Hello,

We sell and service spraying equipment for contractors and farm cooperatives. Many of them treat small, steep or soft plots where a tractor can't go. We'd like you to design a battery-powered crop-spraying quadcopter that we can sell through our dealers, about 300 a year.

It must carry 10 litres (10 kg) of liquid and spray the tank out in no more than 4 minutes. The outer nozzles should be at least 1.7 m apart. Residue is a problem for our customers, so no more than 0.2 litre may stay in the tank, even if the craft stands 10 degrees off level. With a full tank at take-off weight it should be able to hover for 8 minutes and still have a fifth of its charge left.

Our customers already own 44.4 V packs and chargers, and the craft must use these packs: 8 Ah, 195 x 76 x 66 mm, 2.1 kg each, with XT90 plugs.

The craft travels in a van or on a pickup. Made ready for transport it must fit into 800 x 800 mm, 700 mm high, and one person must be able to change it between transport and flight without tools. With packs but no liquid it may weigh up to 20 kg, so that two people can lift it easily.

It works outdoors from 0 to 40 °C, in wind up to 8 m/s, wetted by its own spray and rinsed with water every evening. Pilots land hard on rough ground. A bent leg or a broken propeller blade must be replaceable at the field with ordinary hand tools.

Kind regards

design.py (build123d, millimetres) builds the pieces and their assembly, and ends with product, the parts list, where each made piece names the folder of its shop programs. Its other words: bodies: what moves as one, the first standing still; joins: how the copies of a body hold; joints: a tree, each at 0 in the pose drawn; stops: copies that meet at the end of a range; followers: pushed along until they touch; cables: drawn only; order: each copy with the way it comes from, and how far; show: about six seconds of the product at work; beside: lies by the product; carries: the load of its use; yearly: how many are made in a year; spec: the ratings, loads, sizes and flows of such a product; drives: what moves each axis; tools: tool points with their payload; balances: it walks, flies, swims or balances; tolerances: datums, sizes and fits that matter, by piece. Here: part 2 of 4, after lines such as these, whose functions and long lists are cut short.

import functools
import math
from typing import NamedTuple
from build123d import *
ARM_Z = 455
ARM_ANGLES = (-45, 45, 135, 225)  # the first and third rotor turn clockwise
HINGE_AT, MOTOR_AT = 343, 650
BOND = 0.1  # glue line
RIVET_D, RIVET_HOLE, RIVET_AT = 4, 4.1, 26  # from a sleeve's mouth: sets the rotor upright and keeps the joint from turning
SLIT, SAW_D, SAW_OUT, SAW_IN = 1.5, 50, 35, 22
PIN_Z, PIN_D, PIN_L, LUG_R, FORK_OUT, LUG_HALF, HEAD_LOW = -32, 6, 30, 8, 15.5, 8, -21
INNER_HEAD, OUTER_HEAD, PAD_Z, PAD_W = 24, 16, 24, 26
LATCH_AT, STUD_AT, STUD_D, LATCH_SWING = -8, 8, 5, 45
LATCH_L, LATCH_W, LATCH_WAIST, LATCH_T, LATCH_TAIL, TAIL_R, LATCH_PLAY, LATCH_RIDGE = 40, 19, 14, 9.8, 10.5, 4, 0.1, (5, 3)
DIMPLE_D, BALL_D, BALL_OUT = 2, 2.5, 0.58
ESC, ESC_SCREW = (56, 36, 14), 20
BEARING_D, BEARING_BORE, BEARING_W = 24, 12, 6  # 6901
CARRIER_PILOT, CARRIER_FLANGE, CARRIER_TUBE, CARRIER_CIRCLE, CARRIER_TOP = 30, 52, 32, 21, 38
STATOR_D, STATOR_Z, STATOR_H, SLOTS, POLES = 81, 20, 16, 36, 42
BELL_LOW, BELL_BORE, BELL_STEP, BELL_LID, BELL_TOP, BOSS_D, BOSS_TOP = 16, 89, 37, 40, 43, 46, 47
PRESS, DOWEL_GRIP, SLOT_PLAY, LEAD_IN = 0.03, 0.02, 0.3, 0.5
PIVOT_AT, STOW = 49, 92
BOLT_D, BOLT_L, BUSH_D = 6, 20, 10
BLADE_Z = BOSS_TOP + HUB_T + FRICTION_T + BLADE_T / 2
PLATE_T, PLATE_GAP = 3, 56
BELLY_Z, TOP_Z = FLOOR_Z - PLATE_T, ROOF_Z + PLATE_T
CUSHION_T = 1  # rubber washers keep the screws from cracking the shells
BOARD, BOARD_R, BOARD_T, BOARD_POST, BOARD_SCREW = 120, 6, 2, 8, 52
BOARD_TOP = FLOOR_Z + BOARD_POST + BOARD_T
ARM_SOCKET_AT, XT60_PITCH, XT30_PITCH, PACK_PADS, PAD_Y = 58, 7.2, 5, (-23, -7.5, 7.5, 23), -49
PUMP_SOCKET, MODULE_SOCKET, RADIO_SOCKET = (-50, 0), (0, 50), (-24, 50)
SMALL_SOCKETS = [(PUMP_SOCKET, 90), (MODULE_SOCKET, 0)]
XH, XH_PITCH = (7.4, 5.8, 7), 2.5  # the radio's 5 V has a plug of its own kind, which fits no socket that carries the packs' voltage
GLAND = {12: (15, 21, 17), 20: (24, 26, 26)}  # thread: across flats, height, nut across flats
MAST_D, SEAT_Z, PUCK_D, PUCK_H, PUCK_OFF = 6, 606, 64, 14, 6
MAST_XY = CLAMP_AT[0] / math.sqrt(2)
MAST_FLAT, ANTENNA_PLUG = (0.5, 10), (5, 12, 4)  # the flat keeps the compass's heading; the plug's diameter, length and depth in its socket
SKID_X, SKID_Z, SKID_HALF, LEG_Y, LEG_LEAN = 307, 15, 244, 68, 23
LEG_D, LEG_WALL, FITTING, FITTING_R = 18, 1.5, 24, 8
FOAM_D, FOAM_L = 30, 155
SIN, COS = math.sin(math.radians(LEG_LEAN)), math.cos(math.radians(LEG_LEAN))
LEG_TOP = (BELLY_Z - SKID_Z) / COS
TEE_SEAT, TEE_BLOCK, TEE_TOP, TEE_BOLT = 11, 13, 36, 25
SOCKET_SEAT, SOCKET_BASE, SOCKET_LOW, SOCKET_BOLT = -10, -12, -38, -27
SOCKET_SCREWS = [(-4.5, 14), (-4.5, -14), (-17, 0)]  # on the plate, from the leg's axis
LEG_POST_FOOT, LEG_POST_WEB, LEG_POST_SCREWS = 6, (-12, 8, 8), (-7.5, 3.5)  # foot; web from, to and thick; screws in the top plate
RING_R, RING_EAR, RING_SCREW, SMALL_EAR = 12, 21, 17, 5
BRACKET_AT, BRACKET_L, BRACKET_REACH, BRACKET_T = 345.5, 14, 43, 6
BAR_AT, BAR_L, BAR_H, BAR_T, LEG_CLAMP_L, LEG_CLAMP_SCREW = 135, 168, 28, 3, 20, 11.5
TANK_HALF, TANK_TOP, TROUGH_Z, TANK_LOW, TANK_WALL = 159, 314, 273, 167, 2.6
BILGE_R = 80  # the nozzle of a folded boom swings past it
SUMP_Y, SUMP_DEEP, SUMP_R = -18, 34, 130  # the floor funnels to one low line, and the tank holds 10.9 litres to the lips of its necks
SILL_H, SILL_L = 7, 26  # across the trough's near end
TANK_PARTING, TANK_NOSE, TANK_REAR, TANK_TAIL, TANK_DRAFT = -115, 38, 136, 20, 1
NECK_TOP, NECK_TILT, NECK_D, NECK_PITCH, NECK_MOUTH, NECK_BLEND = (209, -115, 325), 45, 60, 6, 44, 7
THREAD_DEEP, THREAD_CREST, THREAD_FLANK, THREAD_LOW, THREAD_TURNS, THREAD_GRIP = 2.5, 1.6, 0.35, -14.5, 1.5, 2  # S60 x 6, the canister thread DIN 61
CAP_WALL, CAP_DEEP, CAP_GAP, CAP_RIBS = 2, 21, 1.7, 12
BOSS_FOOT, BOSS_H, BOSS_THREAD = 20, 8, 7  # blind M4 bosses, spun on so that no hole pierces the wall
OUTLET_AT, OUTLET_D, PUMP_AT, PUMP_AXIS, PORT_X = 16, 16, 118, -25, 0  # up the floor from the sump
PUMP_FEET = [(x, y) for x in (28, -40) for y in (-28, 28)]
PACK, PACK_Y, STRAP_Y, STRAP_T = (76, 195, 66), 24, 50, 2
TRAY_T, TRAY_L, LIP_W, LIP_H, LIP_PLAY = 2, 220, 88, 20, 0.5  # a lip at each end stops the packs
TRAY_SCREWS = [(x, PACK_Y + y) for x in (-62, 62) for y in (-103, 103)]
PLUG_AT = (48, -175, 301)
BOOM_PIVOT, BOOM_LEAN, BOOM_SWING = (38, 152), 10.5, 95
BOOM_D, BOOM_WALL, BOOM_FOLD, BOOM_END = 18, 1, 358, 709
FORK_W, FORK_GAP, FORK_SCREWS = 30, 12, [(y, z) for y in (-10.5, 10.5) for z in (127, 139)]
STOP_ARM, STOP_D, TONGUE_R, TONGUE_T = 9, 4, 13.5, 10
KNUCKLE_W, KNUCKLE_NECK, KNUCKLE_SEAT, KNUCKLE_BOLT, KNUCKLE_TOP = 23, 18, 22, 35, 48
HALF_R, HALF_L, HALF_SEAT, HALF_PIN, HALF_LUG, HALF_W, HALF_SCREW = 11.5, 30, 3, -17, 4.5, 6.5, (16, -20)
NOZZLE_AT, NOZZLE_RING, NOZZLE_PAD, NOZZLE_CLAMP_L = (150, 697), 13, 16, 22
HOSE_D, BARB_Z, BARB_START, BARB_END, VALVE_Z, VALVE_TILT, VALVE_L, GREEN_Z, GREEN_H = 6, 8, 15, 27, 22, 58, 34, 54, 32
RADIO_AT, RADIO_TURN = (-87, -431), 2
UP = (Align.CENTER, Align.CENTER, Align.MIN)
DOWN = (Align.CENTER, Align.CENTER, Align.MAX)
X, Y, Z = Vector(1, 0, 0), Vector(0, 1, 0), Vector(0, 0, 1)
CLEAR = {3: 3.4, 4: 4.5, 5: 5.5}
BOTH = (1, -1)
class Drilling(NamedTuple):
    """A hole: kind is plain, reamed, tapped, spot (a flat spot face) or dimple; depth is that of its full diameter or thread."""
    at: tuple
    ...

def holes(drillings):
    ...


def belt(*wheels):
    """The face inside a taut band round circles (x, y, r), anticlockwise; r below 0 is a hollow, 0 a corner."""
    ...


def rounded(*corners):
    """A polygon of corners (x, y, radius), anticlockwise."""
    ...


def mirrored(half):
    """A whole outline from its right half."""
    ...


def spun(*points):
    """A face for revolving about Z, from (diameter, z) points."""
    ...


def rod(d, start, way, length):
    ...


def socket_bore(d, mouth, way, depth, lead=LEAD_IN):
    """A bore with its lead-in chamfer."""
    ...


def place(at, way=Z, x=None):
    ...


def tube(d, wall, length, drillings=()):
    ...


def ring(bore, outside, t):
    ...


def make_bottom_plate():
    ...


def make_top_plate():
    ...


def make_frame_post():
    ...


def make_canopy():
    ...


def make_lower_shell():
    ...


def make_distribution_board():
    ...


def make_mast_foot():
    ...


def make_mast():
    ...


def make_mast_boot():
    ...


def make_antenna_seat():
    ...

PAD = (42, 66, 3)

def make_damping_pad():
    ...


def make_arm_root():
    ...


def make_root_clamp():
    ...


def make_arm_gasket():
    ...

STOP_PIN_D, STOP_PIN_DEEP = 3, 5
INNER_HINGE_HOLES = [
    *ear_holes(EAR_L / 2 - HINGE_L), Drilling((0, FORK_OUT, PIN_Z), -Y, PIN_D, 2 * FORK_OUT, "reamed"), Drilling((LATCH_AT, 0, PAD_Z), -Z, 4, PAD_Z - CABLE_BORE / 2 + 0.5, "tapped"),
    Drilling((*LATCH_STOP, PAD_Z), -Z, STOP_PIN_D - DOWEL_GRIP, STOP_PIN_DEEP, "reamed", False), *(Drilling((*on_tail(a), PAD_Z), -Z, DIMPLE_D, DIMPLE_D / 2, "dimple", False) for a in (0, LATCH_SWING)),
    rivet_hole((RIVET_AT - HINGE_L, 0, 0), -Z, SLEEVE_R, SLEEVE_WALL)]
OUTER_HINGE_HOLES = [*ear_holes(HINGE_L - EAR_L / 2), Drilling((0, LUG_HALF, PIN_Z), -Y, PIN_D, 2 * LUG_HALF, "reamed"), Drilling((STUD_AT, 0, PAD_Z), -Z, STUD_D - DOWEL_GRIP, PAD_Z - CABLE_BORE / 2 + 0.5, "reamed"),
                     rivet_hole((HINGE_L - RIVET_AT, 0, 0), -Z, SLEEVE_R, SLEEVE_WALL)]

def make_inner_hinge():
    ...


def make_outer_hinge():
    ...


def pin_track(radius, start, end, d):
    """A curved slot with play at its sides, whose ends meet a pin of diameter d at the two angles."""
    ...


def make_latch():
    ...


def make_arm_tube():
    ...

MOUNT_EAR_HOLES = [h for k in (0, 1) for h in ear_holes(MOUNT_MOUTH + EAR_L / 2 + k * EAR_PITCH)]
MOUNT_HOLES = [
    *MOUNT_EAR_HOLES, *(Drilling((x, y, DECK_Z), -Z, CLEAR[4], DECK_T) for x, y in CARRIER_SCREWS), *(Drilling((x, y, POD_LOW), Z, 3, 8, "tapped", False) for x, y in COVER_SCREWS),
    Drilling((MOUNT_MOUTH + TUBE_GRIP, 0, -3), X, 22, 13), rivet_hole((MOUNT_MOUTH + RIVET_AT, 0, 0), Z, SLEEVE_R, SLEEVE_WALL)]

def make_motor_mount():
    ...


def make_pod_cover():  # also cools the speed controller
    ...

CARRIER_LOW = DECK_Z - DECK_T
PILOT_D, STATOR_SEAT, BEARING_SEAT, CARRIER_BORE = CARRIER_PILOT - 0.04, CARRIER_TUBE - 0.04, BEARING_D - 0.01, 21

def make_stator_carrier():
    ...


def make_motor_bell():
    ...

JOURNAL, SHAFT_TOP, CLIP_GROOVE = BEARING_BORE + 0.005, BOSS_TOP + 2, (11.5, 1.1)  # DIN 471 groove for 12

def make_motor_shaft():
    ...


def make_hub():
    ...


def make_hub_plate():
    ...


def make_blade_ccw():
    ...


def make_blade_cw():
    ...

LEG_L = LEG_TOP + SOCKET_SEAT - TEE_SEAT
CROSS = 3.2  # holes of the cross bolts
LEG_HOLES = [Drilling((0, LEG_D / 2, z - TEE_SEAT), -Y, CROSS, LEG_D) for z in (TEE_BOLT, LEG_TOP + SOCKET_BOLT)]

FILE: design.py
SKID_HOLES = [Drilling((LEG_D / 2, 0, SKID_HALF + s * LEG_Y), -X, CROSS, LEG_D) for s in BOTH]


def make_leg():
    return tube(LEG_D, LEG_WALL, LEG_L, LEG_HOLES)


def make_skid():
    return tube(LEG_D, LEG_WALL, 2 * SKID_HALF, SKID_HOLES)


def make_skid_sleeve():
    return ring(LEG_D, FOAM_D, FOAM_L)


SEAT_BORE = LEG_D + BOND
TEE_HOLES = [Drilling((0, FITTING / 2, TEE_BOLT), -Y, CROSS, FITTING), Drilling((FITTING / 2, 0, 0), -X, CROSS, FITTING)]


def make_skid_tee():
    h = FITTING / 2
    with BuildPart() as part:
        with BuildSketch(Plane.XZ):
            add(rounded(*mirrored([(h, -h, FITTING_R), (h, TEE_BLOCK, 0)])))
        extrude(amount=h, both=True)
        with BuildSketch(Plane.XY.offset(TEE_BLOCK)):
            RectangleRounded(FITTING, FITTING, FITTING_R)
        extrude(amount=TEE_TOP - TEE_BLOCK)
        add(socket_bore(SEAT_BORE, (0, 0, TEE_TOP), -Z, TEE_TOP - TEE_SEAT), mode=Mode.SUBTRACT)
        add(socket_bore(SEAT_BORE, (0, h, 0), -Y, FITTING), mode=Mode.SUBTRACT)
        add(holes(TEE_HOLES), mode=Mode.SUBTRACT)
    return part.part


PLUMB, LEVEL = Vector(SIN, 0, COS), Vector(COS, 0, -SIN)  # up and outward, as a leg sees them
SOCKET_HOLES = [*(Drilling(tuple(LEVEL * x + Y * y), -PLUMB, 4, 8.5, "tapped", False) for x, y in SOCKET_SCREWS), Drilling((0, FITTING / 2, SOCKET_BOLT), -Y, CROSS, FITTING)]


def make_leg_socket():
    c = FITTING / 2 - FITTING_R
    with BuildPart() as part:
        with BuildSketch(Plane.XY.offset(SOCKET_BASE)):
            add(belt((c, -c, FITTING_R), (c, c, FITTING_R), (-6.5, 14, 6.5), (-18, 0, 7), (-6.5, -14, 6.5)))
        extrude(amount=30)
        split(bisect_by=Plane((0, 0, 0), z_dir=PLUMB), keep=Keep.BOTTOM)
        with BuildSketch(Plane.XY.offset(SOCKET_LOW)):
            RectangleRounded(FITTING, FITTING, FITTING_R)
        extrude(amount=SOCKET_BASE - SOCKET_LOW)
        add(socket_bore(SEAT_BORE, (0, 0, SOCKET_LOW), Z, SOCKET_SEAT - SOCKET_LOW), mode=Mode.SUBTRACT)
        add(holes(SOCKET_HOLES), mode=Mode.SUBTRACT)
    return part.part


LEG_POST_HOLES = [*(Drilling((x, y, 0), Z, CLEAR[4], LEG_POST_FOOT) for x, y in SOCKET_SCREWS), *(Drilling((x, 0, PLATE_GAP), -Z, 4, 10, "tapped", False) for x in LEG_POST_SCREWS)]


def make_leg_post():
    """Stands on the leg's screws and reaches the top plate, so that both plates take the splayed leg's moment edgeways."""
    inner, outer, thick = LEG_POST_WEB
    with BuildPart() as part:
        with BuildSketch():
            add(belt(*((x, y, 4.5) for x, y in (SOCKET_SCREWS[0], SOCKET_SCREWS[2], SOCKET_SCREWS[1])), (outer, -thick / 2, 3), (outer, thick / 2, 3)))
        extrude(amount=LEG_POST_FOOT)
        with BuildSketch():
            with Locations(((inner + outer) / 2, 0)):
                RectangleRounded(outer - inner, thick, 2)
        extrude(amount=PLATE_GAP)
        add(holes(LEG_POST_HOLES), mode=Mode.SUBTRACT)
    return part.part


def slit_ring(body, r, way, tip=RING_EAR):
    """The section of a clamp for an 18 tube: the face body, whose back is round with radius r, with two ears toward way."""
    with BuildSketch() as flat:
        add(body)
        with Locations((way * tip / 2, 0)):
            RectangleRounded(tip, 2 * SMALL_EAR, 1.5)
        fillet(flat.vertices().filter_by(lambda v: 0 < v.X * way < r and abs(abs(v.Y) - SMALL_EAR) < 0.01), 2.2)
        with Locations((way * tip, 0)):
            Rectangle(2 * tip, SLIT, mode=Mode.SUBTRACT)
    return flat.sketch


def pinch_holes(x, z):
    return [Drilling((x, SMALL_EAR, z), -Y, CLEAR[3], SMALL_EAR, through=False), Drilling((x, 0, z), -Y, 3, SMALL_EAR, "tapped")]


BRACKET_LOW = TANK_TOP + BOSS_H - SKID_Z - BRACKET_AT * COS  # its underside, below the ring's middle
BRACKET_EYE = LEVEL * -BRACKET_REACH + PLUMB * (BRACKET_LOW + BRACKET_T)
BRACKET_HOLES = [Drilling((RING_SCREW, SMALL_EAR, 0), -Y, CLEAR[3], 2 * SMALL_EAR), Drilling(tuple(BRACKET_EYE), -PLUMB, CLEAR[4], BRACKET_T)]


def make_tank_bracket():
    flat = lambda out, up, r: (*tuple(LEVEL * out + PLUMB * up)[::2], r)
    h, far = BRACKET_L / 2, -BRACKET_REACH - 14
    with BuildPart() as part:
        with BuildSketch():
            add(slit_ring(belt((0, 0, RING_R), (BRACKET_EYE.X - 1.5, 0, 7)), RING_R, 1))
        extrude(amount=30, both=True)
        with BuildSketch(Plane.XZ):
            add(rounded(((BRACKET_LOW + h * COS) / SIN, -h, 0), (RING_EAR + 1, -h, 0), (RING_EAR + 1, h, 0), (-RING_R - 1, h, 0),
                        flat(-BRACKET_REACH + 9, BRACKET_LOW + BRACKET_T, 10), flat(far, BRACKET_LOW + BRACKET_T, 0), flat(far, BRACKET_LOW, 0)))
        extrude(amount=20, both=True, mode=Mode.INTERSECT)
        add(socket_bore(LEG_D, (0, 0, h), -Z, BRACKET_L), mode=Mode.SUBTRACT)
        add(holes(BRACKET_HOLES), mode=Mode.SUBTRACT)
    return part.part


LEG_CLAMP_HOLES = [*pinch_holes(-RING_SCREW, 0), *(Drilling((RING_R, s * LEG_CLAMP_SCREW, 0), -X, 3, 6, "tapped", False) for s in BOTH)]


def make_leg_clamp():
    with BuildPart() as part:
        with BuildSketch():
            add(slit_ring(belt((0, 0, RING_R), (3, -14, 2), (RING_R - 1, -15, 1), (RING_R - 1, 15, 1), (3, 14, 2)), RING_R, -1))
        extrude(amount=LEG_CLAMP_L / 2, both=True)
        add(socket_bore(LEG_D, (0, 0, LEG_CLAMP_L / 2), -Z, LEG_CLAMP_L), mode=Mode.SUBTRACT)
        add(holes(LEG_CLAMP_HOLES), mode=Mode.SUBTRACT)
    return part.part


# ================================================================ Booms

BAR_SCREWS = [(leg + s * LEG_CLAMP_SCREW, BAR_AT) for leg in (-LEG_Y, LEG_Y) for s in BOTH]
FORK_BACK, FORK_NOSE = RING_R + BAR_T, 9
FORK_FLOOR = FORK_BACK + 4.5
STOP_AT = (BOOM_PIVOT[0], BOOM_PIVOT[1] - STOP_ARM)
FORK_HOLES = [
    Drilling((BOOM_PIVOT[0], FORK_W / 2, BOOM_PIVOT[1]), -Y, 5.1, FORK_W), Drilling((STOP_AT[0], FORK_W / 2, STOP_AT[1]), -Y, STOP_D - DOWEL_GRIP, FORK_W, "reamed"),
    Drilling((BOOM_PIVOT[0], FORK_W / 2, BOOM_PIVOT[1]), -Y, 8.6, FORK_W / 2 - 2, through=False),  # the bolt's head slides through this cheek, so that its nut sets the friction
    *(Drilling((FORK_BACK, y, z), X, 3, 6, "tapped", False) for y, z in FORK_SCREWS)]


def make_boom_bar():
    with BuildPart() as part:
        with BuildSketch():
            RectangleRounded(BAR_L, BAR_H, 4)
            with Locations(*((y, z - BAR_AT) for y, z in BAR_SCREWS + FORK_SCREWS)):
                Circle(CLEAR[3] / 2, mode=Mode.SUBTRACT)
        extrude(amount=BAR_T)
    return part.part


def make_boom_fork():
    low = BAR_AT - BAR_H / 2
    with BuildPart() as part:
        with BuildSketch(Plane.XZ):
            add(belt((FORK_BACK, low, 0), (FORK_BACK + 9, low + 3, 3), (*STOP_AT, 7), (*BOOM_PIVOT, FORK_NOSE), (FORK_BACK, low + BAR_H + 2, 0)))
        extrude(amount=FORK_W / 2, both=True)
        with Locations((FORK_FLOOR, 0, BAR_AT)):
            Box(40, FORK_GAP, 80, align=(Align.MIN, Align.CENTER, Align.CENTER), mode=Mode.SUBTRACT)
        add(holes(FORK_HOLES), mode=Mode.SUBTRACT)
    return part.part


KNUCKLE_HOLES = [Drilling((0, TONGUE_T / 2, 0), -Y, 5.1, TONGUE_T), Drilling((0, KNUCKLE_W / 2, KNUCKLE_BOLT), -Y, CROSS, KNUCKLE_W)]


def make_boom_knuckle():
    h, upright = KNUCKLE_W / 2, 270 + LEG_LEAN - BOOM_LEAN
    with BuildPart() as part:
        with BuildSketch(Plane.XZ):
            add(belt((0, 0, TONGUE_R), (h, KNUCKLE_NECK, 0), (-h, KNUCKLE_NECK, 0)))
            add(pin_track(STOP_ARM, upright, upright + BOOM_SWING, STOP_D), mode=Mode.SUBTRACT)  # its ends stop the boom
        extrude(amount=TONGUE_T / 2, both=True)
        with BuildSketch(Plane.XY.offset(KNUCKLE_NECK)):
            RectangleRounded(KNUCKLE_W, KNUCKLE_W, 6.4)
        extrude(amount=KNUCKLE_TOP - KNUCKLE_NECK)
        add(socket_bore(SEAT_BORE, (0, 0, KNUCKLE_TOP), -Z, KNUCKLE_TOP - KNUCKLE_SEAT), mode=Mode.SUBTRACT)
        add(holes(KNUCKLE_HOLES), mode=Mode.SUBTRACT)
    return part.part


INNER_BOOM_L, OUTER_BOOM_L = BOOM_FOLD - HALF_SEAT - KNUCKLE_SEAT, BOOM_END - BOOM_FOLD - HALF_SEAT
INNER_BOOM_HOLES = [Drilling((0, BOOM_D / 2, KNUCKLE_BOLT - KNUCKLE_SEAT), -Y, CROSS, BOOM_D)]


def make_inner_boom():
    return tube(BOOM_D, BOOM_WALL, INNER_BOOM_L, INNER_BOOM_HOLES)


def make_outer_boom():
    return tube(BOOM_D, BOOM_WALL, OUTER_BOOM_L)


HALF_GAP, HALF_RELIEF = 0.5, 5.7
BOOM_HINGE_HOLES = [*pinch_holes(*HALF_SCREW), Drilling((HALF_PIN, HALF_W, 0), -Y, 3.1, HALF_W - HALF_GAP / 2)]


def make_boom_hinge():
    """Both halves are alike; folded, their flat backs meet."""
    with BuildPart() as part:
        with BuildSketch():
            add(slit_ring(belt((0, 0, HALF_R), (HALF_PIN, HALF_W, 0), (HALF_PIN, -HALF_W, 0)), HALF_R, 1, RING_EAR - 1))
        extrude(amount=-HALF_L)
        add(rod(2 * HALF_RELIEF, (HALF_PIN, HALF_W, 0), Y, HALF_R), mode=Mode.SUBTRACT)
        add(rod(2 * HALF_RELIEF, (HALF_PIN, HALF_GAP / 2, 0), -Y, HALF_R), mode=Mode.SUBTRACT)
        with BuildSketch(Plane.XZ.offset(-HALF_W)):
            with Locations((HALF_PIN, 0)):
                RectangleRounded(2 * HALF_LUG, 2 * HALF_LUG, 2.3)
        extrude(amount=HALF_W - HALF_GAP / 2)
        add(socket_bore(BOOM_D, (0, 0, -HALF_L), Z, HALF_L - HALF_SEAT), mode=Mode.SUBTRACT)
        Cylinder(BOOM_D / 2 - 1.5, 2 * HALF_L, mode=Mode.SUBTRACT)
        add(holes(BOOM_HINGE_HOLES), mode=Mode.SUBTRACT)
    return part.part


NOZZLE_EAR = NOZZLE_RING + 4
NOZZLE_TIP = NOZZLE_EAR + 3
NOZZLE_CLAMP_HOLES = [*pinch_holes(-NOZZLE_EAR, 0), Drilling((NOZZLE_PAD, 0, 0), -X, 6, NOZZLE_PAD - BOOM_D / 2 + 0.6, "tapped")]


def make_nozzle_clamp():
    with BuildPart() as part:
        with BuildSketch():
            add(slit_ring(belt((0, 0, NOZZLE_RING), (NOZZLE_PAD - 1, -6, 1), (NOZZLE_PAD - 1, 6, 1)), NOZZLE_RING, -1, NOZZLE_TIP))
        extrude(amount=NOZZLE_CLAMP_L / 2, both=True)
        add(socket_bore(BOOM_D, (0, 0, NOZZLE_CLAMP_L / 2), -Z, NOZZLE_CLAMP_L), mode=Mode.SUBTRACT)
        add(holes(NOZZLE_CLAMP_HOLES), mode=Mode.SUBTRACT)
    return part.part


# ================================================================ Tank

NECKS = [place((s * NECK_TOP[0], *NECK_TOP[1:]), Z.rotate(Axis.Y, s * NECK_TILT), Y) for s in BOTH]
NECK_CORE = NECK_D / 2 - THREAD_DEEP
SUMP = Pos(0, SUMP_Y, TANK_LOW - SUMP_DEEP) * Rot(math.degrees(math.atan2(SUMP_DEEP, TANK_REAR - SUMP_Y)), 0, 0)  # y runs up the floor's far slope
PUMP = SUMP * Pos(0, PUMP_AT, -BOSS_H)
OUTLET = SUMP * Pos(PORT_X, OUTLET_AT)
HANG_X = SKID_X - BRACKET_AT * SIN - BRACKET_REACH
TANK_BOSSES = [*(Pos(s * HANG_X, s * y, TANK_TOP) for s in BOTH for y in (-LEG_Y, LEG_Y)), *(Pos(x, y, TROUGH_Z) for x, y in TRAY_SCREWS), *(PUMP * place((x, y, BOSS_H), -Z) for x, y in PUMP_FEET)]
TANK_HOLES = [Drilling(tuple((p * Pos(0, 0, 1)).position), -Plane(p).z_dir, d, TANK_WALL + 2) for p, d in [(OUTLET * Rot(180, 0, 0), OUTLET_D), *((n, NECK_MOUTH) for n in NECKS)]]


def tank_section(y, inset, lift=0.0, bilge=BILGE_R, sill=0.0):
    """Across the tank at y: round below, with two shoulders and the battery trough between them."""
    half = TANK_HALF - max(y - TANK_PARTING - SILL_L, 0) * math.tan(math.radians(TANK_DRAFT))
    right = [(half - bilge, TANK_LOW + lift + bilge, bilge - inset), (half - 18, TANK_TOP - 18, 18 - inset), (116, TANK_TOP - 18, 18 - inset), (75, TROUGH_Z + sill + 10, -10 - inset)]
    return Plane.XZ.offset(-y) * belt(*mirrored(right))


def ridge(r, way, low):
    """A right-handed bottle thread with its crest at the radius r, and its foot outward or inward of it."""
    sunk = THREAD_DEEP + 0.5
    crest, foot = THREAD_CREST / 2, THREAD_CREST / 2 + sunk * THREAD_FLANK
    section = spun(*((2 * (r + way * back), z) for back, z in ((sunk, -foot), (0.03, -crest), (0, crest), (sunk, foot))))
    return Pos(0, 0, low) * Rot(0, 0, 90) * Solid.sweep(section, Wire([Edge.make_helix(NECK_PITCH, THREAD_TURNS * NECK_PITCH, r)]), is_frenet=True)


@functools.cache
def tank_body(wall=0.0):
    """The tank as a solid, or with a wall the room inside it."""
    turns = [math.radians(a) for a in (0, 15, 30, 45, 60, 72, 84)]
    sine = math.sin(turns[-1])
    with BuildPart() as part:
        loft([tank_section(TANK_PARTING + SILL_L * u, wall, sill=SILL_H * (1 - 3 * u * u + 2 * u ** 3)) for u in (0, 1 / 3, 2 / 3, 1)])
        loft([tank_section(TANK_PARTING + SILL_L, wall), tank_section(SUMP_Y, wall, -SUMP_DEEP, SUMP_R), tank_section(TANK_REAR, wall)], ruled=True)
        loft([tank_section(TANK_PARTING - (TANK_NOSE - wall) * math.sin(a) / sine, 13 - (13 - wall) * math.cos(a), 30 * (1 - math.cos(a)), sill=SILL_H * math.cos(a)) for a in turns])
        loft([tank_section(TANK_REAR + (TANK_TAIL - wall) * math.sin(a) / sine, 13 - (13 - wall) * math.cos(a)) for a in turns])
    with BuildPart() as neck:
        with Locations((0, 0, -wall)):
            Cylinder(NECK_CORE - wall, 112 - wall, align=DOWN)
        fillet(neck.edges().group_by(Axis.Z)[-1], 3.2 - wall)
    whole = part.part + [p * neck.part for p in NECKS]

    def on_neck(edge):
        spots = [Plane(NECKS[edge.center().X < 0]).to_local_coords(edge @ t) for t in (0.2, 0.5, 0.8)]
        return edge.geom_type != GeomType.LINE and all(abs(math.hypot(p.X, p.Y) - NECK_CORE + wall) < 0.05 and p.Z < -8 for p in spots)

    whole = whole.fillet(NECK_BLEND + wall, whole.edges().filter_by(on_neck))
    return whole if wall else whole + [p * ridge(NECK_D / 2, -1, THREAD_LOW) for p in NECKS]


def make_tank():
    with BuildPart() as part:
        add(tank_body())
        add(tank_body(TANK_WALL), mode=Mode.SUBTRACT)
        add(holes(TANK_HOLES), mode=Mode.SUBTRACT)
    return part.part


LIP_BEND = PACK[1] / 2 + LIP_PLAY - TRAY_T


def tray_plan(tab):
    """Seen from above, with the lips' tabs reaching so far from the middle."""
    with BuildSketch() as flat:
        with Locations((0, PACK_Y)):
            RectangleRounded(2 * PACK[0], TRAY_L, 8)
            with GridLocations(PACK[0] - 6, 62, 2, 3):
                RectangleRounded(50, 46, 8, mode=Mode.SUBTRACT)
        for s in BOTH:
            with Locations(Pos(0, PACK_Y) * Rot(0, 0, 90 - 90 * s) * Pos(0, LIP_BEND - TRAY_T)):
                Rectangle(LIP_W + 4 * TRAY_T, TRAY_L, align=(Align.CENTER, Align.MIN), mode=Mode.SUBTRACT)  # bend relief
                Rectangle(LIP_W, tab - LIP_BEND + TRAY_T, align=(Align.CENTER, Align.MIN))
        with Locations(*TRAY_SCREWS):
            Circle(CLEAR[4] / 2, mode=Mode.SUBTRACT)
    return flat.sketch


def make_battery_tray():
    r, t = TRAY_T, TRAY_T
    with BuildPart() as lip:
        with BuildSketch(Plane.YZ):
            add(rounded((LIP_BEND - t, 0, 0), (LIP_BEND + r + t, 0, r + t), (LIP_BEND + r + t, LIP_H, 0), (LIP_BEND + r, LIP_H, 0), (LIP_BEND + r, t, r), (LIP_BEND - t, t, 0)))
        extrude(amount=LIP_W / 2, both=True)
    with BuildPart() as part:
        extrude(tray_plan(LIP_BEND), t, dir=Z)
        add([Pos(0, PACK_Y) * Rot(0, 0, a) * lip.part for a in (0, 180)])
    return part.part


# ================================================================ Bought parts

KEY = {3: 2.5, 4: 3, 5: 4}


def make_screw(d, length, button=False):
    """ISO 4762, or with a button head ISO 7380."""
    shank = [(0, -length), (0.76 * d, -length), (d, 0.12 * d - length), (d, 0)]
    wide = 1.9 * d if button else 1.5 * d + 1
    head = [(wide, 0), (wide, 0.08 * d), (1.6 * d, 0.33 * d), (0.95 * d, 0.55 * d), (0, 0.55 * d)] if button else [(wide, 0), (wide, 0.9 * d), (0.9 * wide, d), (0, d)]
    with BuildPart() as part:
        revolve(spun(*shank, *head), Axis.Z)
        with BuildSketch(Plane.XY.offset(head[-1][1])):
            RegularPolygon(KEY[d] * (0.41 if button else 0.5), 6, major_radius=False)
        extrude(amount=-d * (0.33 if button else 0.55), mode=Mode.SUBTRACT)
    return part.part


def make_set_screw():
    with BuildPart() as part:
        revolve(spun((0, -4), (2.3, -4), (3, -3.65), (3, 0), (0, 0)), Axis.Z)
        with BuildSketch():
            RegularPolygon(0.75, 6, major_radius=False)
        extrude(amount=-1.5, mode=Mode.SUBTRACT)
    return part.part


def make_lock_nut(d):
    flats, hexagon, high = {3: (5.5, 2.4, 4), 5: (8, 4.7, 6.2)}[d]
    with BuildPart() as part:
        with BuildSketch():
            RegularPolygon(flats / 2, 6, major_radius=False)
        extrude(amount=hexagon)
        with Locations((0, 0, hexagon)):
            Cone(0.47 * flats, 0.4 * flats, high - hexagon, align=UP)
        Cylinder(d / 2, high, align=UP, mode=Mode.SUBTRACT)
    return part.part


SHOULDER = {5: (4, 8, 3, 2, 9, 4, 2.5), 6: (5, 9.5, 3.86, 2.4, 10, 4.5, 3)}  # thread, its length, neck, its length, head, its height, key


def make_shoulder_screw(d, length):
    m, b, neck, neck_l, head, k, key = SHOULDER[d]
    run = d - 0.02
    with BuildPart() as part:
        revolve(spun((0, -b), (m - 1, -b), (m, 0.5 - b), (m, -neck_l), (neck, -neck_l), (neck, 0), (run, 0), (run, length), (head, length), (head, length + k - 0.4), (head - 0.8, length + k), (0, length + k)), Axis.Z)
        with BuildSketch(Plane.XY.offset(length + k)):
            RegularPolygon(key / 2, 6, major_radius=False)
        extrude(amount=-2.4, mode=Mode.SUBTRACT)
    return part.part


def make_blind_rivet(grip):
    """As set, with the mandrel's head left in it."""
    d, back = RIVET_D, -grip - 0.15
    with BuildPart() as part:
        revolve(spun((0, back - 4.5), (3.6, back - 4.5), (4.3, back - 3.2), (5.8, back - 1.4), (5.6, back - 0.4), (d, back), (d, 0), (8, 0), (8, 0.5), (5.4, 1.3), (2.4, 1.6), (2.4, 0.5), (0, 0.5)), Axis.Z)
    return part.part


def make_dowel(d, length):
    with BuildPart() as part:
        Cylinder(d / 2, length, align=UP)
        chamfer(part.edges().filter_by(GeomType.CIRCLE), 0.1 * d)
    return part.part


def make_bearing_ring(bore, outside):
    with BuildPart() as part:
        add(ring(bore, outside, BEARING_W))
        chamfer(part.edges().filter_by(GeomType.CIRCLE).filter_by(lambda e: round(2 * e.radius, 2) in (BEARING_BORE, BEARING_D)), 0.3)
        if outside == BEARING_D:
            add([rod(CARRIER_BORE - 0.5, (0, 0, z), way, 0.3) for z, way in ((0, Z), (BEARING_W, -Z))], mode=Mode.SUBTRACT)  # its seals lie below the faces
    return part.part


def make_plunger_body():
    with BuildPart() as part:
        revolve(spun((0, -9), (3.4, -9), (4, -8.7), (4, -0.3), (3.4, 0), (2.5, 0), (2.6, -0.2), (2.6, -5.5), (0, -5.5)), Axis.Z)
        with Locations((0, 0, -9)):
            Box(8, 0.6, 0.7, align=UP, mode=Mode.SUBTRACT)
    return part.part


def make_plunger_ball():
    with BuildPart() as part:
        with Locations((0, 0, BALL_OUT - BALL_D / 2)):
            Sphere(BALL_D / 2)
    return part.part


def make_circlip():
    r = CLIP_GROOVE[0] / 2
    with BuildPart() as part:
        with BuildSketch():
            with Locations((0, 0.36)):
                Circle(r + 1.44)
            with Locations((-3.35, -6), (3.35, -6)):
                RectangleRounded(3.4, 4.4, 1.2)
            with Locations((-3.35, -6.7), (3.35, -6.7)):
                Circle(0.85, mode=Mode.SUBTRACT)
            Circle(r, mode=Mode.SUBTRACT)
            Rectangle(3.3, 12, align=(Align.CENTER, Align.MAX), mode=Mode.SUBTRACT)
        extrude(amount=1)
    return part.part


def make_tank_boss():
    with BuildPart() as part:
        revolve(spun((0, 0), (BOSS_FOOT, 0), (BOSS_FOOT, 2.5), (14, 4), (14, BOSS_H), (4, BOSS_H), (4, BOSS_H - BOSS_THREAD), (0, BOSS_H - BOSS_THREAD)), Axis.Z)
    return part.part


def make_tank_cap():
    with BuildPart() as part:
        with BuildSketch(Plane.XY.offset(-CAP_DEEP)):
            Circle(NECK_D / 2 + CAP_WALL + 0.6)
            with PolarLocations(NECK_D / 2 + CAP_WALL - 0.2, CAP_RIBS, 180 / CAP_RIBS):
                Circle(1.8)
        extrude(amount=CAP_DEEP + CAP_WALL, taper=1)
        fillet(part.edges().group_by(Axis.Z)[-1], 0.8)
        revolve(spun((0, -CAP_DEEP), (NECK_D + 2.2, -CAP_DEEP), (NECK_D + 1.2, 0.6 - CAP_DEEP), (NECK_D + 0.8, 0), (0, 0)), Axis.Z, mode=Mode.SUBTRACT)
        add(ridge(NECK_D / 2 - THREAD_GRIP, 1, THREAD_LOW - CAP_GAP - THREAD_CREST - THREAD_FLANK * THREAD_GRIP))  # bears under the neck's thread
        Cylinder(0.75, 3 * CAP_WALL, mode=Mode.SUBTRACT)  # vent
        Cone(8, 7.5, 0.5, align=UP, mode=Mode.SUBTRACT)  # air space behind the breather
    return part.part


def make_cap_gasket():  # squeezed 15%
    return ring(NECK_MOUTH - 2, NECK_D - 0.6, 2)


def make_breather():
    with BuildPart() as part:
        Cylinder(12.5, 0.3, align=DOWN)
    return part.part


GLAND_THREAD, GLAND_NUT = 9, 5


def make_gland(d, leads):
    """Drawn shut on its leads (place, diameter), with its seal and dome nut as one body."""
    flats, high, _ = GLAND[d]
    with BuildPart() as part:
        revolve(spun((0, -GLAND_THREAD), (d - 1.4, -GLAND_THREAD), (d, 0.7 - GLAND_THREAD), (d, 0), (flats - 1, 0), (flats - 1, high - 4), (flats - 5, high), (0, high)), Axis.Z)
        add([make_hexagon(d, flats, 5), Pos(0, 0, 7) * make_hexagon(d, flats, 8)])
        add([rod(lead, (*at, high), -Z, high + GLAND_THREAD) for at, lead in leads], mode=Mode.SUBTRACT)
    return part.part


def make_board_post():
    with BuildPart() as part:
        Cylinder(0.59 * 5.5, BOARD_POST, align=UP)
        chamfer(part.edges().filter_by(GeomType.CIRCLE), 0.08 * 5.5)
        add(Rot(0, 0, 30) * make_hexagon(3, 5.5, BOARD_POST), mode=Mode.INTERSECT)
    return part.part


def make_tube_plug(wall):
    bore = LEG_D - 2 * wall
    with BuildPart() as part:
        revolve(spun((0, 0), (bore - 3, 0), (bore - 3, -11), (bore - 1, -11), (bore + 0.6, -10), (bore + 0.6, 0), (LEG_D, 0), (LEG_D, 2), (LEG_D - 2, 3), (0, 3)), Axis.Z)
    return part.part


def stator_teeth():
    with BuildSketch() as flat:
        with PolarLocations(STATOR_D / 2 - 8, SLOTS):
            Rectangle(14, 2.6)
    return flat.sketch


def make_stator_stack():
    with BuildPart() as part:
        with BuildSketch(Plane.XY.offset(STATOR_Z)):
            Circle(STATOR_D / 2)
            Circle(STATOR_D / 2 - 1.5, mode=Mode.SUBTRACT)
            with PolarLocations(STATOR_D / 2 - 1, SLOTS, 180 / SLOTS):
                Rectangle(3, 1.6, mode=Mode.SUBTRACT)
            add(stator_teeth())
            Circle(CARRIER_FLANGE / 2 + 0.5)
        extrude(amount=STATOR_H)
        add(socket_bore(CARRIER_TUBE, (0, 0, STATOR_Z), Z, STATOR_H), mode=Mode.SUBTRACT)
    return part.part


def make_stator_winding():
    with BuildPart() as part:
        with BuildSketch(Plane.XY.offset(STATOR_Z - 3)):
            Circle(STATOR_D / 2 - 2)
            Circle(CARRIER_FLANGE / 2 + 1.5, mode=Mode.SUBTRACT)
            with PolarLocations(STATOR_D / 2 - 6, SLOTS, 180 / SLOTS):
                Rectangle(11, 0.8, mode=Mode.SUBTRACT)  # between the coils
        extrude(amount=STATOR_H + 6)
        with BuildSketch(Plane.XY.offset(STATOR_Z)):
            add(stator_teeth())
        extrude(amount=STATOR_H, mode=Mode.SUBTRACT)
    return part.part


def make_magnet_ring():
    with BuildPart() as part:
        with BuildSketch(Plane.XY.offset(BELL_STEP)):
            Circle(BELL_BORE / 2 - 0.03)
            Circle(BELL_BORE / 2 - 1.5, mode=Mode.SUBTRACT)
        extrude(amount=-STATOR_H - 2)
        chamfer(part.edges().filter_by(GeomType.CIRCLE).group_by(SortBy.RADIUS)[-1], 0.3)
        with BuildSketch(Plane.XY.offset(STATOR_Z)):
            with PolarLocations(STATOR_D / 2 + 0.5, POLES):
                Rectangle(2.5, 5, align=(Align.MIN, Align.CENTER))
        extrude(amount=STATOR_H)
    return part.part


def make_speed_controller():
    with BuildPart() as part:
        with BuildSketch():
            RectangleRounded(*ESC[:2], 4)
        extrude(amount=ESC[2])
        chamfer(part.edges().group_by(Axis.Z)[-1], 1)
        add([rod(3, (s * ESC_SCREW, 0, 0), Z, 6) for s in BOTH], mode=Mode.SUBTRACT)
    return part.part


# Cased boards on the top plate: place, size, and sockets as (way, offset along that side)
BOXES = {
    "Flight controller": ((0, 0, TOP_Z + PAD[2]), (46, 72, 16), [(0, -24), (0, 24), (180, -24), (180, 24), (0, 0), (180, 0), (90, 0), (90, -14), (90, 14), (270, 0), (270, 14), (270, -14)]),
    "Power module": ((0, 84, TOP_Z), (50, 30, 16), [(270, 0)]),
    "Receiver": ((84, 0, TOP_Z), (26, 46, 14), [(180, 0)]),
    "Data radio": ((-80, 0, TOP_Z), (30, 54, 15), [(0, 0), (90, 0)])}
SIGNAL_PLUG, SOCKET_DEEP, SOCKET_Z = (8, 4.5, 8), 5, TOP_Z + 9


def box_sockets(name):
    at, size, sockets = BOXES[name]
    return [Pos(*at[:2]) * Rot(0, 0, a) * place((size[a // 90 % 2] / 2, off, SOCKET_Z), X, Y) for a, off in sockets]


def make_signal_plug(less=0.0):
    with BuildPart() as part:
        with BuildSketch(Plane.XY.offset(-SOCKET_DEEP)):
            w, h = SIGNAL_PLUG[0] / 2 - less, SIGNAL_PLUG[1] / 2 - less
            add(rounded(*mirrored([(w - 1.2, -h, 0), (w, 1.2 - h, 0), (w, h, 0)])))  # keyed by its cut corners
        extrude(amount=SIGNAL_PLUG[2])
    return part.part


def make_box(name):
    at, size, _ = BOXES[name]
    with BuildPart() as part:
        with BuildSketch():
            RectangleRounded(*size[:2], 3)
        extrude(amount=size[2])
        chamfer(part.edges().group_by(Axis.Z)[-1], 1.2)
        add([Pos(-Vector(at)) * s * make_signal_plug(PRESS / 2) for s in box_sockets(name)], mode=Mode.SUBTRACT)
    return part.part


XT = {30: (10.2, 5.2, 9), 60: (15.6, 8.1, 12), 90: (21, 10.4, 9)}  # width, thickness, height of each half
XT_NOSE, XT_WALL = 6, 0.8


def xt_outline(size, less=0.0):
    w, t = XT[size][0] / 2 - less, XT[size][1] / 2 - less
    return rounded((w, t, 0.5), (t / 1.5 - w, t, 0), (-w, t / 3, 0), (-w, -t / 3, 0), (t / 1.5 - w, -t, 0), (w, -t, 0.5))  # keyed as every XT plug is: minus at the chamfered end, plus at the square one


def make_xt_socket(size):
    with BuildPart() as part:
        extrude(xt_outline(size), -XT[size][2], dir=Z)
        extrude(xt_outline(size, XT_WALL), -XT_NOSE, dir=Z, mode=Mode.SUBTRACT)
    return part.part

def make_xt_plug(size):
    with BuildPart() as part:
        extrude(xt_outline(size), XT[size][2], dir=Z)
        extrude(xt_outline(size, XT_WALL - PRESS / 2), -XT_NOSE, dir=Z)
    return part.part


def xh_outline(less=0.0):
    w, t = XH[0] / 2 - less, XH[1] / 2 - less
    return rounded(*mirrored([(w - 1, -t, 0), (w, 1 - t, 0), (w, t, 0)]))  # keyed by its cut corners


def make_radio_socket():
    with BuildPart() as part:
        extrude(xh_outline(), -XH[2], dir=Z)
        extrude(xh_outline(XT_WALL), -SOCKET_DEEP, dir=Z, mode=Mode.SUBTRACT)
    return part.part


def make_radio_plug():
    with BuildPart() as part:
        extrude(Pos(0, 0, -SOCKET_DEEP) * xh_outline(XT_WALL - PRESS / 2), SIGNAL_PLUG[2], dir=Z)
    return part.part


SHEATH_H = 20


def make_plug_sheath():
    with BuildPart() as part:
        for z, w in ((0, 23), (11, 23), (SHEATH_H, 17)):
            with BuildSketch(Plane.XY.offset(z)):
                RectangleRounded(w, 12, 3)
        loft(ruled=True)
    return part.part


def make_battery():
    with BuildPart() as part:
        Box(*PACK, align=UP)
        fillet(part.edges(), 4)
    return part.part


def make_battery_strap():
    high = TRAY_T + PACK[2]
    with BuildPart() as part:
        with BuildSketch(Plane.XZ):
            add(rounded(*mirrored([(PACK[0] + STRAP_T, -STRAP_T, STRAP_T), (PACK[0] + STRAP_T, high + STRAP_T, 4 + STRAP_T)])))
            add(rounded(*mirrored([(PACK[0], 0, 0), (PACK[0], high, 4)])), mode=Mode.SUBTRACT)
        extrude(amount=10, both=True)
    return part.part


PUCK_SOCKET = place((0, PUCK_D / 2 + 5, 5.5), Y)


def make_satellite_antenna():
    with BuildPart() as part:
        revolve(spun((0, 0), (PUCK_D - 8, 0), (PUCK_D, 3), (PUCK_D, 8), (PUCK_D - 5, 11.5), (50, PUCK_H - 1), (50, PUCK_H - 2), (46, PUCK_H - 2), (46, PUCK_H - 0.5), (38, PUCK_H), (0, PUCK_H)), Axis.Z)
        add(rod(7, (0, PUCK_D / 2 - 4, 5.5), Y, 9))
        add(PUCK_SOCKET * make_antenna_plug(), mode=Mode.SUBTRACT)
    return part.part


def make_antenna_plug():
    d, length, deep = ANTENNA_PLUG
    bead = [(d, 0.8 - deep), (d + 0.6, 1.8 - deep), (d, 2.2 - deep)]  # latches in the socket's groove
    with BuildPart() as part:
        revolve(spun((0, -deep), (d - 0.6, -deep), (d, 0.3 - deep), *bead, (d, length - deep - 3), (d - 1.5, length - deep), (0, length - deep)), Axis.Z)
    return part.part


WHIP_L = 143


def make_whip_aerial():
    with BuildPart() as part:
        revolve(spun((0, -PLATE_T - 8), (6.35, -PLATE_T - 8), (6.35, 0), (12, 0), (12, 30), (10, 32), (10, 38), (12, 40), (11, 95), (7, 110), (6, WHIP_L - 2), (3, WHIP_L), (0, WHIP_L)), Axis.Z)
    return part.part


def make_hexagon(d, flats, high):
    with BuildPart() as part:
        with BuildSketch():
            RegularPolygon(flats / 2, 6, major_radius=False)
            Circle(d / 2, mode=Mode.SUBTRACT)
        extrude(amount=high)
    return part.part


LAMP_L, LAMP_OUT = 7, 0.85 * CUSHION_T


def make_status_lamp():
    with BuildPart() as part:
        revolve(spun((0, -LAMP_L), (6, -LAMP_L), (6, 0), (7.5, 0), (7.5, 0.8), (5, 2), (0, 2.5)), Axis.Z)
    return part.part


def lobed(r, lobe, count, height):
    with BuildPart() as part:
        with BuildSketch():
            Circle(r)
            with PolarLocations(r - lobe / 3, count):
                Circle(lobe)
        extrude(amount=height)
    return part.part


VALVE = place((0, 0, VALVE_Z), Z.rotate(Axis.Y, -VALVE_TILT), Y)


def make_nozzle_body(last):
    """The last one on a boom has one hose port only."""
    with BuildPart() as part:
        revolve(spun((0, -6), (5, -6), (6, -5.5), (6, 0), (14, 0), (15, 14), (20, 20), (20, GREEN_Z + 16), (0, GREEN_Z + 16)), Axis.Z)
        add([rod(12, (-BARB_START, 0, BARB_Z), X, 2 * BARB_START), rod(9, (-BARB_END, 0, BARB_Z), X, BARB_END * (2 - last)), VALVE * rod(19, (0, 0, 3), Z, VALVE_L + 5)])
        add([rod(4, (-BARB_END, 0, BARB_Z), X, BARB_END * (2 - last) + 2), rod(5, (0, 0, BARB_Z), Z, GREEN_Z + 16), VALVE * rod(6, (0, 0, 0), Z, VALVE_L + 8)], mode=Mode.SUBTRACT)
        add([rod(HOSE_D + 0.1, (s * BARB_END, 0, BARB_Z), -X * s, 10) for s in BOTH[last:]], mode=Mode.SUBTRACT)  # push-in ports
    return part.part


def make_valve_cap():
    with BuildPart() as part:
        add(lobed(14, 3.5, 6, 11))
        Cylinder(10, 15, align=UP)
        Cylinder(9.5, 8, align=UP, mode=Mode.SUBTRACT)
    return part.part


def make_nozzle_cap():
    with BuildPart() as part:
        add(lobed(13.5, 4, 6, GREEN_H - 12))
        revolve(spun((0, 0), (32, 0), (32, 5), (27, 7), (26, GREEN_H - 7), (15, GREEN_H - 5), (13, GREEN_H - 2), (0, GREEN_H - 2)), Axis.Z)
        add([rod(20, (0, 0, 0), Z, 16), rod(14, (0, 0, 16), Z, 2), rod(9, (0, 0, 16), Z, GREEN_H)], mode=Mode.SUBTRACT)
    return part.part


def make_spray_tip():
    with BuildPart() as part:
        revolve(spun((5, 16), (14, 16), (14, 18), (9, 18), (9, GREEN_H - 1), (7, GREEN_H), (1.1, GREEN_H), (1.1, GREEN_H - 2), (5, GREEN_H - 4)), Axis.Z)
        with Locations((0, 0, GREEN_H)):
            Box(12, 1, 2, mode=Mode.SUBTRACT)  # forms the flat fan
    return part.part


PORT, PORT_L, PUMP_HALF, BARB_D = 13.16, 8, 24, 10  # G1/4


def make_pump_body():
    with BuildPart() as part:
        with BuildSketch():
            add(belt(*((*PUMP_FEET[i], 7) for i in (0, 1, 3, 2))))  # foot
        extrude(amount=-3)
        with Locations((-36, 0, 0)):
            Box(20, 16, 7, align=DOWN)
        with BuildSketch(Plane.YZ.offset(-22)):
            with Locations((0, PUMP_AXIS)):
                RectangleRounded(2 * PUMP_HALF, 46, 7)
        extrude(amount=44)
        add(rod(42, (-22, 0, PUMP_AXIS), -X, 72))
        add([rod(CLEAR[4], (x, y, 0), -Z, 3) for x, y in PUMP_FEET], mode=Mode.SUBTRACT)
        add([rod(PORT, (PORT_X, s * PUMP_HALF, PUMP_AXIS), -Y * s, PORT_L + 1) for s in BOTH], mode=Mode.SUBTRACT)
        add([rod(7, (PORT_X, -PUMP_HALF, PUMP_AXIS), Y, 2 * PUMP_HALF), rod(22, (-1, 0, PUMP_AXIS), X, 12)], mode=Mode.SUBTRACT)  # valve chamber
        add([rod(26.6, (-30, 0, PUMP_AXIS), -X, 48), rod(5.06, (-6, 0, PUMP_AXIS), -X, 88), rod(24, (-6, 0, PUMP_AXIS), -X, 12)], mode=Mode.SUBTRACT)
    return part.part


def make_pump_rotor():
    with BuildPart() as part:
        add([rod(5, (-6.1, 0, 0), -X, 87), rod(26, (-31, 0, 0), -X, 46), rod(18, (-8, 0, 1.5), -X, 8)])  # shaft, magnet and the diaphragm's eccentric
    return part.part


def make_line_filter():
    with BuildPart() as part:
        revolve(spun((7, -PORT_L), (PORT, -PORT_L), (PORT, 0), (22, 0), (22, 4), (28, 6), (28, 30), (22, 34), (BARB_D, 34), (BARB_D, 47), (9, 48), (7, 48), (7, 30), (22, 28), (22, 8), (7, 6)), Axis.Z)
    return part.part


METER_L = 38


def make_flow_meter():
    with BuildPart() as part:
        revolve(spun((0, -PORT_L), (PORT, -PORT_L), (PORT, 0), (20, 0), (20, METER_L), (0, METER_L)), Axis.Z)
        add(rod(30, (-13, 0, 17), X, 26))
        add([rod(7, (0, 0, -PORT_L), Z, METER_L + PORT_L), rod(PORT, (0, 0, METER_L), -Z, PORT_L + 1)], mode=Mode.SUBTRACT)
    return part.part


def make_hose_tee():
    with BuildPart() as part:
        add([rod(PORT, (0, 0, -PORT_L), Z, PORT_L), rod(14, (0, 0, 0), Z, 14), rod(13, (-23, 0, 14), X, 46)])
        with BuildSketch():
            RegularPolygon(8, 6, major_radius=False)
        extrude(amount=5)
        add([rod(5.5, (0, 0, -PORT_L), Z, PORT_L + 14), rod(HOSE_D + 0.1, (-23, 0, 14), X, 46)], mode=Mode.SUBTRACT)
    return part.part


OUTLET_DROP = PUMP_AXIS - BOSS_H


HOSE_FROM, HOSE_TO = OUTLET_AT + 10, PUMP_AT - PUMP_HALF - 35


def make_suction_hose():
    return ring(9.5, 14, HOSE_TO - HOSE_FROM)


CLIP_W = 7


def make_hose_clip():
    """As closed, with its ear pinched."""
    with BuildPart() as part:
        with BuildSketch():
            Circle(7.5)
            with Locations((8.5, 0)):
                RectangleRounded(4, 5, 0.8)
            Circle(6.9, mode=Mode.SUBTRACT)
        extrude(amount=CLIP_W)
    return part.part


def make_tank_outlet():
    with BuildPart() as part:
        revolve(spun((0, OUTLET_DROP - 8), (16, OUTLET_DROP - 8), (16, -4), (30, -3), (30, 0), (OUTLET_D - 0.1, 0), (OUTLET_D - 0.1, 11), (13, 13), (0, 13)), Axis.Z)
        add(rod(BARB_D, (0, 0, OUTLET_DROP), Y, 22))
        add([rod(10, (0, 0, OUTLET_DROP - 5), Z, 16 - OUTLET_DROP), rod(7, (0, 0, OUTLET_DROP), Y, 22)], mode=Mode.SUBTRACT)
        with Locations((0, 0, TANK_WALL + 0.5)):
            with PolarLocations(6.5, 8):
                Box(5, 2.5, 6, align=UP, mode=Mode.SUBTRACT)  # strainer slots
    return part.part


CASE, GIMBALS, SCREEN, PANEL, DIAL = (184, 150, 46), [(-53, 24), (53, 24)], (-4, -44), (108, 46), (62, -44)
TRIMS, TRIM, WINDOW_AT, WINDOW = [(s * x, y, a) for s in BOTH for x, y, a in ((53, -11, 0), (19, 22, 90))], (36, 5), (0, 68), (38, 12)


def panel_outline():
    with BuildSketch() as flat:
        RectangleRounded(*PANEL, 4)
        with Locations((DIAL[0] - SCREEN[0], 0)):
            Circle(19, mode=Mode.SUBTRACT)
    return flat.sketch


def make_transmitter_case():
    w, d, face = CASE[0] / 2, CASE[1] / 2, Plane.XY.offset(CASE[2])
    with BuildPart() as part:
        with BuildSketch():
            add(rounded(*mirrored([(w - 2, -d, 16), (w + 2, d - 4, 24), (24, d + 10, 10)])))
        extrude(amount=CASE[2])
        fillet(part.edges().group_by(Axis.Z)[-1], 6)
        chamfer(part.edges().group_by(Axis.Z)[0], 5)
        with BuildSketch(face):
            add(rounded(*mirrored([(17, 42, 8), (27, d + 2, 3)])))  # brow
            with Locations(DIAL):
                Circle(17)
            with Locations((0, 18)):
                SlotOverall(38, 12, rotation=90)  # strap eye and power switch
            with Locations(*GIMBALS):
                Circle(29)
        extrude(amount=3)
        with BuildSketch(face.offset(3)):
            with Locations(DIAL):
                Circle(12)
                Circle(6, mode=Mode.SUBTRACT)
            with Locations((0, 52)):
                SlotOverall(20, 3)
        extrude(amount=-1.5, mode=Mode.SUBTRACT)
        with BuildSketch(face.offset(3)):
            with Locations(*GIMBALS):
                Circle(25)
            with Locations(SCREEN):
                add(panel_outline())
            with Locations(WINDOW_AT):
                RectangleRounded(*WINDOW, 2)
            with Locations(*(Pos(x, y) * Rot(0, 0, a) for x, y, a in TRIMS)):
                RectangleRounded(*TRIM, 2)
            with Locations((-72, SCREEN[1])):
                with GridLocations(7, 8, 3, 5):
                    Circle(1.3)  # speaker
        extrude(amount=-7, mode=Mode.SUBTRACT)
        add([rod(4, (s * x, y, CASE[2] - 6), Vector(0, 0.4, 1), 24) for s in BOTH for x, y in ((72, 54), (52, 62), (39, 64))])  # switches
        add([rod(3, (s * x, d - 12, z), Vector(0.5 * s, 1, 0.2), 32) for s in BOTH for x, z in ((74, 32), (80, 22))])  # shoulder switches
        add([rod(6, (s * 44, d - 6, 22), Y, 43) for s in BOTH] + [rod(7, (-48, d + 37, 22), X, 96)])  # handle
    return part.part


def make_transmitter_gimbal():
    with BuildPart() as part:
        revolve(spun((0, -4), (50, -4), (50, 3), (44, 3), (42, 0), (30, 0), (16, 5), (4, 6), (4, 16), (8, 17), (8, 28), (0, 28)), Axis.Z)
    return part.part


def make_transmitter_panel():
    with BuildPart() as part:
        with BuildSketch():
            add(panel_outline())
        extrude(amount=-4)
        with Locations((6, -2)):
            Box(74, 37, 1.5, align=UP)  # bezel
            Box(66, 30, 4, mode=Mode.SUBTRACT)
        with Locations(*((-43, y) for y in (-13, 0, 13)), *((48, s * 19) for s in BOTH)):
            Box(8, 5, 1.5, align=UP)  # keys
    return part.part


def make_transmitter_trim():
    with BuildPart() as part:
        with BuildSketch():
            RectangleRounded(*TRIM, 2)
        extrude(amount=-4)
        Box(8, TRIM[1] - 1, 4, align=UP)
    return part.part


def make_transmitter_window():
    with BuildPart() as part:
        with BuildSketch(Plane.XY.offset(2)):
            RectangleRounded(*WINDOW, 2)
        extrude(amount=-6)
    return part.part


def make_transmitter_display():
    with BuildPart() as part:
        with Locations((6, -2)):
            Box(66, 30, 2, align=DOWN)
    return part.part


def make_transmitter_aerial():
    y = CASE[1] / 2 + 10
    with BuildPart() as part:
        for out, w, h in ((0, 28, 7), (8, 17, 7), (30, 6, 5)):
            with BuildSketch(Plane((0, y + out, 34), x_dir=X, z_dir=Y)):
                Ellipse(w, h)
        loft(ruled=True)
        add([rod(9, (0, y + 30, 34), Y, 18), rod(8, (-5, y + 46, 34), X, 82)])
    return part.part


# ================================================================ Where everything sits

def seats(frames, drillings):
    """Where the screws of these holes bear, in each of the frames."""
    return [f * place(h.at, -h.way) for f in frames for h in drillings]


def exits(frames, drillings):
    """Where the nuts of these through holes bear."""
    return [f * place(Vector(h.at) + h.way * h.depth, h.way) for f in frames for h in drillings]


def spots(points, z, way=Z):
    return [place((x, y, z), way) for x, y in points]


ARMS = [Pos(0, 0, ARM_Z) * Rot(0, 0, a) for a in ARM_ANGLES]
HINGES = [p * Pos(HINGE_AT, 0) for p in ARMS]
LATCHES = [p * Pos(LATCH_AT, 0, PAD_Z + LATCH_PLAY) for p in HINGES]
PLUNGERS = [p * place((-LATCH_TAIL, 0, 0), -Z) for p in LATCHES]
PODS = [p * Pos(MOTOR_AT, 0) for p in ARMS]
BEARINGS = [p * Pos(0, 0, z) for p in PODS for z in (CARRIER_LOW, CARRIER_TOP - BEARING_W)]
PIVOTS = [p * Pos(0, s * PIVOT_AT) for p in PODS for s in BOTH]
BLADES = [p * Pos(0, 0, BLADE_Z) * Rot(0, 0, s * (90 + STOW)) for p, s in zip(PIVOTS, BOTH * 4)]
GEARS = [Rot(0, 0, a) * Pos(SKID_X, 0, SKID_Z) * Rot(0, -LEG_LEAN, 0) for a in (0, 180)]
LEGS = [p * Pos(0, s * LEG_Y) for p in GEARS for s in BOTH]
SKID_ENDS = [p * place((0, s * SKID_HALF, 0), Y * s) for p in GEARS for s in BOTH]
SOCKETS = [p * Pos(0, 0, LEG_TOP) for p in LEGS]
BRACKETS = [p * Pos(0, 0, BRACKET_AT) for p in LEGS]
BRACKET_BOLTS = [p * place((RING_SCREW, s * SMALL_EAR, 0), Y * s) for p, s in zip(BRACKETS, (1, 1, -1, -1))]  # their heads face away from the filler necks
LEG_CLAMPS = [p * Pos(0, 0, BAR_AT) * Rot(a, 0, 0) for p, a in zip(LEGS, (0, 180) * 2)]
LEG_BOLTS = [p * place((0, s * FITTING / 2, z), Y * s) for z in (TEE_BOLT, LEG_TOP + SOCKET_BOLT) for p, s in zip(LEGS, BOTH * 2)]
SKID_BOLTS = seats(LEGS, TEE_HOLES[1:])
BOOMS = [p * Pos(BOOM_PIVOT[0], 0, BOOM_PIVOT[1]) * Rot(0, LEG_LEAN - BOOM_LEAN, 0) for p in GEARS]
FOLDS = [p * Pos(0, 0, BOOM_FOLD) * Rot(a, 0, 0) for p in BOOMS for a in (0, 180)]
NOZZLE_CLAMPS = [p * Pos(0, 0, z) for p in BOOMS for z in NOZZLE_AT]
NOZZLES = [p * place((NOZZLE_PAD, 0, 0), X, Z * -s) for p, s in zip(NOZZLE_CLAMPS, BOTH * 2)]
METER = PUMP * place((PORT_X, PUMP_HALF, PUMP_AXIS), Y, X)
MASTS = [Pos(s * MAST_XY, MAST_XY) for s in BOTH]
ANTENNA_SEATS = [p * Pos(0, 0, SEAT_Z) for p in MASTS]
ANTENNA_PLUGS = [p * Pos(0, PUCK_OFF) * PUCK_SOCKET for p in ANTENNA_SEATS]
ARM_PLUGS = [Rot(0, 0, a) * Pos(ARM_SOCKET_AT, 0, BOARD_TOP + XT[60][2]) * Rot(0, 0, 90) for a in ARM_ANGLES]
SMALL_PLUGS = [Pos(*at, BOARD_TOP + XT[30][2]) * Rot(0, 0, a) for at, a in SMALL_SOCKETS]
RADIO_PLUG = Pos(*RADIO_SOCKET, BOARD_TOP + XH[2])
PACK_PLUGS = [Pos(s * PLUG_AT[0], *PLUG_AT[1:]) for s in BOTH]
SIGNAL_PLUGS = [(name, p) for name in BOXES for p in box_sockets(name)]
TRAY_Z = TROUGH_Z + BOSS_H
HOSE_CLIPS = [SUMP * place((PORT_X, y, OUTLET_DROP), Y, X) for y in (HOSE_FROM + 2, HOSE_TO - 2 - CLIP_W)]
RADIO = Pos(*RADIO_AT) * Rot(0, 0, RADIO_TURN)
EAR_SCREWS = [*seats(HINGES, INNER_HINGE_HOLES[1:6:3]), *seats(HINGES, OUTER_HINGE_HOLES[1:6:3]), *seats(PODS, MOUNT_EAR_HOLES[1::3])]
ROOT_RIVETS, TUBE_RIVETS = seats(HINGES, INNER_HINGE_HOLES[-1:]), [p for pair in zip(seats(HINGES, OUTER_HINGE_HOLES[-1:]), seats(PODS, MOUNT_HOLES[-1:])) for p in pair]

if __name__ == "__main__":
    bottom_plate, top_plate, frame_post, canopy, lower_shell = make_bottom_plate(), make_top_plate(), make_frame_post(), make_canopy(), make_lower_shell()
    board, mast_foot, mast, mast_boot, antenna_seat, damping_pad = make_distribution_board(), make_mast_foot(), make_mast(), make_mast_boot(), make_antenna_seat(), make_damping_pad()
    arm_root, root_clamp, arm_gasket, inner_hinge, outer_hinge = make_arm_root(), make_root_clamp(), make_arm_gasket(), make_inner_hinge(), make_outer_hinge()
    latch, arm_tube, motor_mount, pod_cover = make_latch(), make_arm_tube(), make_motor_mount(), make_pod_cover()
    stator_carrier, motor_bell, motor_shaft, hub, hub_plate = make_stator_carrier(), make_motor_bell(), make_motor_shaft(), make_hub(), make_hub_plate()
    blade_cw, blade_ccw = make_blade_cw(), make_blade_ccw()
    leg, skid, skid_sleeve, skid_tee, leg_socket, leg_post = make_leg(), make_skid(), make_skid_sleeve(), make_skid_tee(), make_leg_socket(), make_leg_post()
    tank_bracket, leg_clamp, boom_bar, boom_fork, boom_knuckle = make_tank_bracket(), make_leg_clamp(), make_boom_bar(), make_boom_fork(), make_boom_knuckle()
    inner_boom, outer_boom, boom_hinge, nozzle_clamp = make_inner_boom(), make_outer_boom(), make_boom_hinge(), make_nozzle_clamp()
    tank, tank_cap, cap_gasket, breather, battery_tray = make_tank(), make_tank_cap(), make_cap_gasket(), make_breather(), make_battery_tray()

    m3x8, m3x10, m3x12, m3x16, m3x20, m3x30, m4x8, m4x12, m4x16, m5x30 = (make_screw(*size) for size in ((3, 8), (3, 10), (3, 12), (3, 16), (3, 20), (3, 30), (4, 8), (4, 12), (4, 16), (5, 30)))
    button3x6, button3x8, button3x12, button4x8, button4x12 = (make_screw(*size, button=True) for size in ((3, 6), (3, 8), (3, 12), (4, 8), (4, 12)))
    nut3, nut5, set_screw, tank_boss, circlip = make_lock_nut(3), make_lock_nut(5), make_set_screw(), make_tank_boss(), make_circlip()
    hinge_pin, latch_screw, blade_bolt = make_shoulder_screw(PIN_D, PIN_L), make_shoulder_screw(5, 10), make_shoulder_screw(BOLT_D, BOLT_L)
    stud, stop_pin, boom_stop = make_dowel(STUD_D, 16), make_dowel(STOP_PIN_D, 10), make_dowel(STOP_D, FORK_W)
    plunger, plunger_ball, board_post = make_plunger_body(), make_plunger_ball(), make_board_post()
